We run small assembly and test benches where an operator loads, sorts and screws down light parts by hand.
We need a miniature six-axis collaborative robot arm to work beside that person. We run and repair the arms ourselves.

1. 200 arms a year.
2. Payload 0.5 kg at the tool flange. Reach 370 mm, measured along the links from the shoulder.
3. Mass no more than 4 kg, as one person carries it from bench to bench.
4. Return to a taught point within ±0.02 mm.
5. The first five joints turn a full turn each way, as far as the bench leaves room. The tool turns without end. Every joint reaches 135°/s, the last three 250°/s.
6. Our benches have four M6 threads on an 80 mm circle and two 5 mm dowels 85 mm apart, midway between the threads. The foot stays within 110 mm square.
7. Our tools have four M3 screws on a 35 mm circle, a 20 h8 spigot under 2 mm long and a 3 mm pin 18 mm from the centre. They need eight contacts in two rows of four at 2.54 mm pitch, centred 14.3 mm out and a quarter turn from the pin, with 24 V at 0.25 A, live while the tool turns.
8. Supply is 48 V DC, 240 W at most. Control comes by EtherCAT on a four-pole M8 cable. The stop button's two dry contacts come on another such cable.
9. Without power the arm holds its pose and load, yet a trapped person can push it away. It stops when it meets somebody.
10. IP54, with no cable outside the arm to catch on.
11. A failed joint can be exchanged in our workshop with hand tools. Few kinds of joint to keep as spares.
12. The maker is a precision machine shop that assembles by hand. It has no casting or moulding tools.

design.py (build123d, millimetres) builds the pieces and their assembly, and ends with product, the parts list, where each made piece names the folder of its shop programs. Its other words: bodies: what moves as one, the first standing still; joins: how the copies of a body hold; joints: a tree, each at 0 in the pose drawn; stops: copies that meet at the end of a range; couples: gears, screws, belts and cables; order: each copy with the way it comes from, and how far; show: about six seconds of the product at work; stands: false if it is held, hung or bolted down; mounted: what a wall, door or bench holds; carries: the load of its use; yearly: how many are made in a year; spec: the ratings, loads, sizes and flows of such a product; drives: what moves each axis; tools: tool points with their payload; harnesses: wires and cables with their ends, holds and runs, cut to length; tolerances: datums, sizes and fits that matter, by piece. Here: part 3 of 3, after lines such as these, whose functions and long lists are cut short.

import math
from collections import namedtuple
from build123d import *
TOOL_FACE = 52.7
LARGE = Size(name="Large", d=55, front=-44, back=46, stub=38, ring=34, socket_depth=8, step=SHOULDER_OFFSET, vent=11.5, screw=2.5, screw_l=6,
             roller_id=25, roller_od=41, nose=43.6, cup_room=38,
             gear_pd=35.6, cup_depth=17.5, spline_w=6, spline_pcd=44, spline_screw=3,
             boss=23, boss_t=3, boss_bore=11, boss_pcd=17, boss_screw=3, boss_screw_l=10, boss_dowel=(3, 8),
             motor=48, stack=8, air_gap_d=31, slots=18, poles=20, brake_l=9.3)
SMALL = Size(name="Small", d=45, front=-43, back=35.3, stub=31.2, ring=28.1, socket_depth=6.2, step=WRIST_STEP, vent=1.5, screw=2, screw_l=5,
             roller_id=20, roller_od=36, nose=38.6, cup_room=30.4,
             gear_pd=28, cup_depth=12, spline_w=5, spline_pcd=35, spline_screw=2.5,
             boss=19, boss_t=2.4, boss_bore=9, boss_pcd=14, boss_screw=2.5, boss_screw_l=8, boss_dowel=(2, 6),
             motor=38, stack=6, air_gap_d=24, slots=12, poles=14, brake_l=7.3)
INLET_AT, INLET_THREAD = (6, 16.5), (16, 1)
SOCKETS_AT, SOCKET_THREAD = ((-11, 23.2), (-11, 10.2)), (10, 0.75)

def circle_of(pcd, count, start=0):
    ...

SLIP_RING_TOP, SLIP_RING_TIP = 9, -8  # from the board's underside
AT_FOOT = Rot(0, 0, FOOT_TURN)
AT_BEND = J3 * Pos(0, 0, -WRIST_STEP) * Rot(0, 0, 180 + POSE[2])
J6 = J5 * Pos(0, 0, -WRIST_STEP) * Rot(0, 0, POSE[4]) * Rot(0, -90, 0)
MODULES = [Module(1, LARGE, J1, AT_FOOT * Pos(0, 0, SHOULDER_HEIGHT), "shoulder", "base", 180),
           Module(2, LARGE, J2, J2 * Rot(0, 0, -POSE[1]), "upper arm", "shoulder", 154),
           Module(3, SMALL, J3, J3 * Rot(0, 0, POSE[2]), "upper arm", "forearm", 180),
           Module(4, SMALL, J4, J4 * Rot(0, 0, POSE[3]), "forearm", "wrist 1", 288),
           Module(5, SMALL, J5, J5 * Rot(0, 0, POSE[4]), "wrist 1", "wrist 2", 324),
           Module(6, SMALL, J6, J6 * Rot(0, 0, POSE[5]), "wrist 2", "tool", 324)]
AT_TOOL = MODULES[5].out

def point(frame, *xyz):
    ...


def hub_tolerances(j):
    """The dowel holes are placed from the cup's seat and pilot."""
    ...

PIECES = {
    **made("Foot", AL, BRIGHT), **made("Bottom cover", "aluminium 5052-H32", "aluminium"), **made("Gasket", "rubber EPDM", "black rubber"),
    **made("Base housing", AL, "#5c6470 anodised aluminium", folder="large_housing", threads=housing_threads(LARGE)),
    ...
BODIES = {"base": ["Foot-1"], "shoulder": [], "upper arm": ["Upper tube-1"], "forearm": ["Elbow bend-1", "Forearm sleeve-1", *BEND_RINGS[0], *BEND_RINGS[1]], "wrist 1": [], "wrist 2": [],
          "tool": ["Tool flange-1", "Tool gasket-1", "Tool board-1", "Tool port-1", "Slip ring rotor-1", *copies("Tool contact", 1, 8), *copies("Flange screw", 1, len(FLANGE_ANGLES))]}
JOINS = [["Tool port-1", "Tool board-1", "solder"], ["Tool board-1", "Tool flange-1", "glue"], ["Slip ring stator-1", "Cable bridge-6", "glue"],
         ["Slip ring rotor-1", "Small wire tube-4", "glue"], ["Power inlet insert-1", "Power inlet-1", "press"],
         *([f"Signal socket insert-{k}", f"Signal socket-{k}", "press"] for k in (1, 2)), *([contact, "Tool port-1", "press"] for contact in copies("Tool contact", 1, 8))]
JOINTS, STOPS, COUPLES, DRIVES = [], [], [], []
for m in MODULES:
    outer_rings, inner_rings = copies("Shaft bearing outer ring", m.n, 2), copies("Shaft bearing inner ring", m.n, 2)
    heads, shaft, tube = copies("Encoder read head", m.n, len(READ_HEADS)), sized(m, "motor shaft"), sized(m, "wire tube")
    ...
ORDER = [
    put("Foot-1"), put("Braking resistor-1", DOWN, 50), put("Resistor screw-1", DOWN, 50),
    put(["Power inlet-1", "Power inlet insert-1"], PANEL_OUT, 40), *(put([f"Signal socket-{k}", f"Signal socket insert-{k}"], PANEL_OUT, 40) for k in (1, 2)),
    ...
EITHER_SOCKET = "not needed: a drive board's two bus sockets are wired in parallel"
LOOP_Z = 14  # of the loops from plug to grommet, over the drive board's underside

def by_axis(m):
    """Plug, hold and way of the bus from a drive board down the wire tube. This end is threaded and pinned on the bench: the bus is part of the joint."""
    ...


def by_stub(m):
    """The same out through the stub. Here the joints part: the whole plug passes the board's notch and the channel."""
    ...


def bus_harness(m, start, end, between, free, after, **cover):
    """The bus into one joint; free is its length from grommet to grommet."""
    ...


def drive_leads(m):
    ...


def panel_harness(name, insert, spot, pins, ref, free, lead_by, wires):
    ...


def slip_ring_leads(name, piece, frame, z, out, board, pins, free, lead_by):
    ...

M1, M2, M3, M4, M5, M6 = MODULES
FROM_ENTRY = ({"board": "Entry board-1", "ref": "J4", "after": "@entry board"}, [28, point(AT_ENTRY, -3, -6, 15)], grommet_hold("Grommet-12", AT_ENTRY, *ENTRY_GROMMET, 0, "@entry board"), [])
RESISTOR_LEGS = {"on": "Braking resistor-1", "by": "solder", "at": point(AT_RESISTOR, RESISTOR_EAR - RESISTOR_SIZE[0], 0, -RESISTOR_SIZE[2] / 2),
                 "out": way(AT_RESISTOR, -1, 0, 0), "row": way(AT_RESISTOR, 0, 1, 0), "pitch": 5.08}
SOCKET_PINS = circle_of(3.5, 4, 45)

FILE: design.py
HARNESSES = [
    panel_harness("Supply", "Power inlet insert-1", INLET_AT, circle_of(6, 2), "J1", 32, (11, -7, 6),
                  [["VIN", "p.1", "b.1", "AWG20 PTFE red", 5], ["GND", "p.2", "b.2", "AWG20 PTFE black", 5]]),
    panel_harness("Stop", "Signal socket insert-1", SOCKETS_AT[0], SOCKET_PINS, "J3", 34, (-5, -8, 14),
                  [[net, f"p.{k + 1}", f"b.{k + 1}", f"AWG28 PTFE {colour}", 0.01]
                   for k, (net, colour) in enumerate((("LOOP_A", "brown"), ("STOP_A", "orange"), ("STOP_B", "violet"), ("LOOP_B", "grey")))]),
    panel_harness("Fieldbus", "Signal socket insert-2", SOCKETS_AT[1], SOCKET_PINS, "J2", 20, (-9, -14, 11.5),
                  [[net, f"p.{pin}", f"b.{k + 1}", f"AWG28 PTFE {colour}", 0.02]
                   for k, (net, pin, colour) in enumerate((("TX_P", 1, "yellow"), ("TX_N", 4, "orange"), ("RX_P", 2, "white"), ("RX_N", 3, "blue")))]),
    {"name": "Braking", "after": "Braking resistor-1", "ends": {"r": RESISTOR_LEGS, "b": {"board": "Entry board-1", "ref": "J5", "after": "@entry board"}},
     "runs": [["r", 62, point(AT_FOOT, -8, -17, 27), point(AT_FOOT, -16, -12, 17), point(AT_FOOT, -16, 5, 11), "b"]],
     "wires": [["BURN", "r.1", "b.1", "AWG24 PTFE white", 1], ["GND", "r.2", "b.2", "AWG24 PTFE black", 1]]},
    bus_harness(M1, FROM_ENTRY, by_axis(M1), [], 118, "@joint 1"),
    bus_harness(M2, by_stub(M1), by_axis(M2), [], 136, "@joint 2"),
    bus_harness(M3, by_stub(M2), by_stub(M3), [], 206, "@joint 3", cover="braid"),
    bus_harness(M4, by_axis(M3), by_stub(M4), [point(AT_BEND, 9, 0, 9)], 206, "@joint 3"),
    bus_harness(M5, by_axis(M4), by_stub(M5), [], 112, "@joint 4"),
    bus_harness(M6, by_axis(M5), by_stub(M6), [], 112, "@joint 5"),
    *(harness for m in MODULES for harness in drive_leads(m)),
    slip_ring_leads("Slip ring feed", "Slip ring stator-1", J6, SMALL.board_z + SLIP_RING_TOP, 1, {"board": "Drive board-6", "ref": "J2", "keyed": EITHER_SOCKET},
                    (7, 3, 5, 6), 20, (-2.5, -5.5, SMALL.board_z + LOOP_Z)),
    slip_ring_leads("Tool feed", "Slip ring rotor-1", AT_TOOL, SMALL.board_z + SLIP_RING_TIP, -1, {"board": "Tool board-1", "ref": "J1", "fitted_in_place": True},
                    (1, 2, 3, 4), 75, (0, 0, -20)),
]

RAISED, ABOVE, LOWERED, HOME = (14, 28, -35, 23, -133), (14, 3, -66, 38, -96), (13, -11, -79, 42, -78), (0, 0, 0, 0, 0)
PICK, PLACE = 0, -180


def go(pose, station, tool_turn, seconds):
    return {"move": {f"J{k + 1}": angle for k, angle in enumerate((pose[0] + station, *pose[1:], tool_turn))}, "seconds": seconds}


SHOW = [go(ABOVE, PICK, 0, 0.8), go(LOWERED, PICK, 0, 0.3), go(ABOVE, PICK, 0, 0.3), go(RAISED, (PICK + PLACE) / 2, -90, 0.9), go(ABOVE, PLACE, -180, 0.9),
        go(LOWERED, PLACE, 180, 1.8), go(ABOVE, PLACE, 180, 0.3), go(HOME, 0, 0, 1.5)]

product = {
    "name": "Miniature six-axis collaborative robot arm",
    "yearly": 200,
    "pieces": PIECES, "bodies": BODIES, "joins": JOINS, "joints": JOINTS, "stops": STOPS, "couples": COUPLES, "drives": DRIVES, "order": ORDER, "harnesses": HARNESSES,
    "tools": [{"on": "Tool flange-1", "at": point(J6, 0, 0, -TOOL_FACE), "payload_kg": 0.5}],
    "carries": [{"on": ["Tool flange-1"], "newtons": 5}],
    "stands": False, "mounted": ["Foot-1"],
    "tolerances": {"Large hub": hub_tolerances(LARGE), "Small hub": hub_tolerances(SMALL), "Tool hub": hub_tolerances(SMALL)},
    # watts: the rating of the supply; at work the arm turns some 25 W into heat, which leaves by the housings
    "spec": {"grams": 4000, "volts": 48, "watts": 240, "ip": 54, "mates": [["Foot-1", "PCD 80"], ["Tool flange-1", "PCD 35"]]},
    "show": SHOW,
}
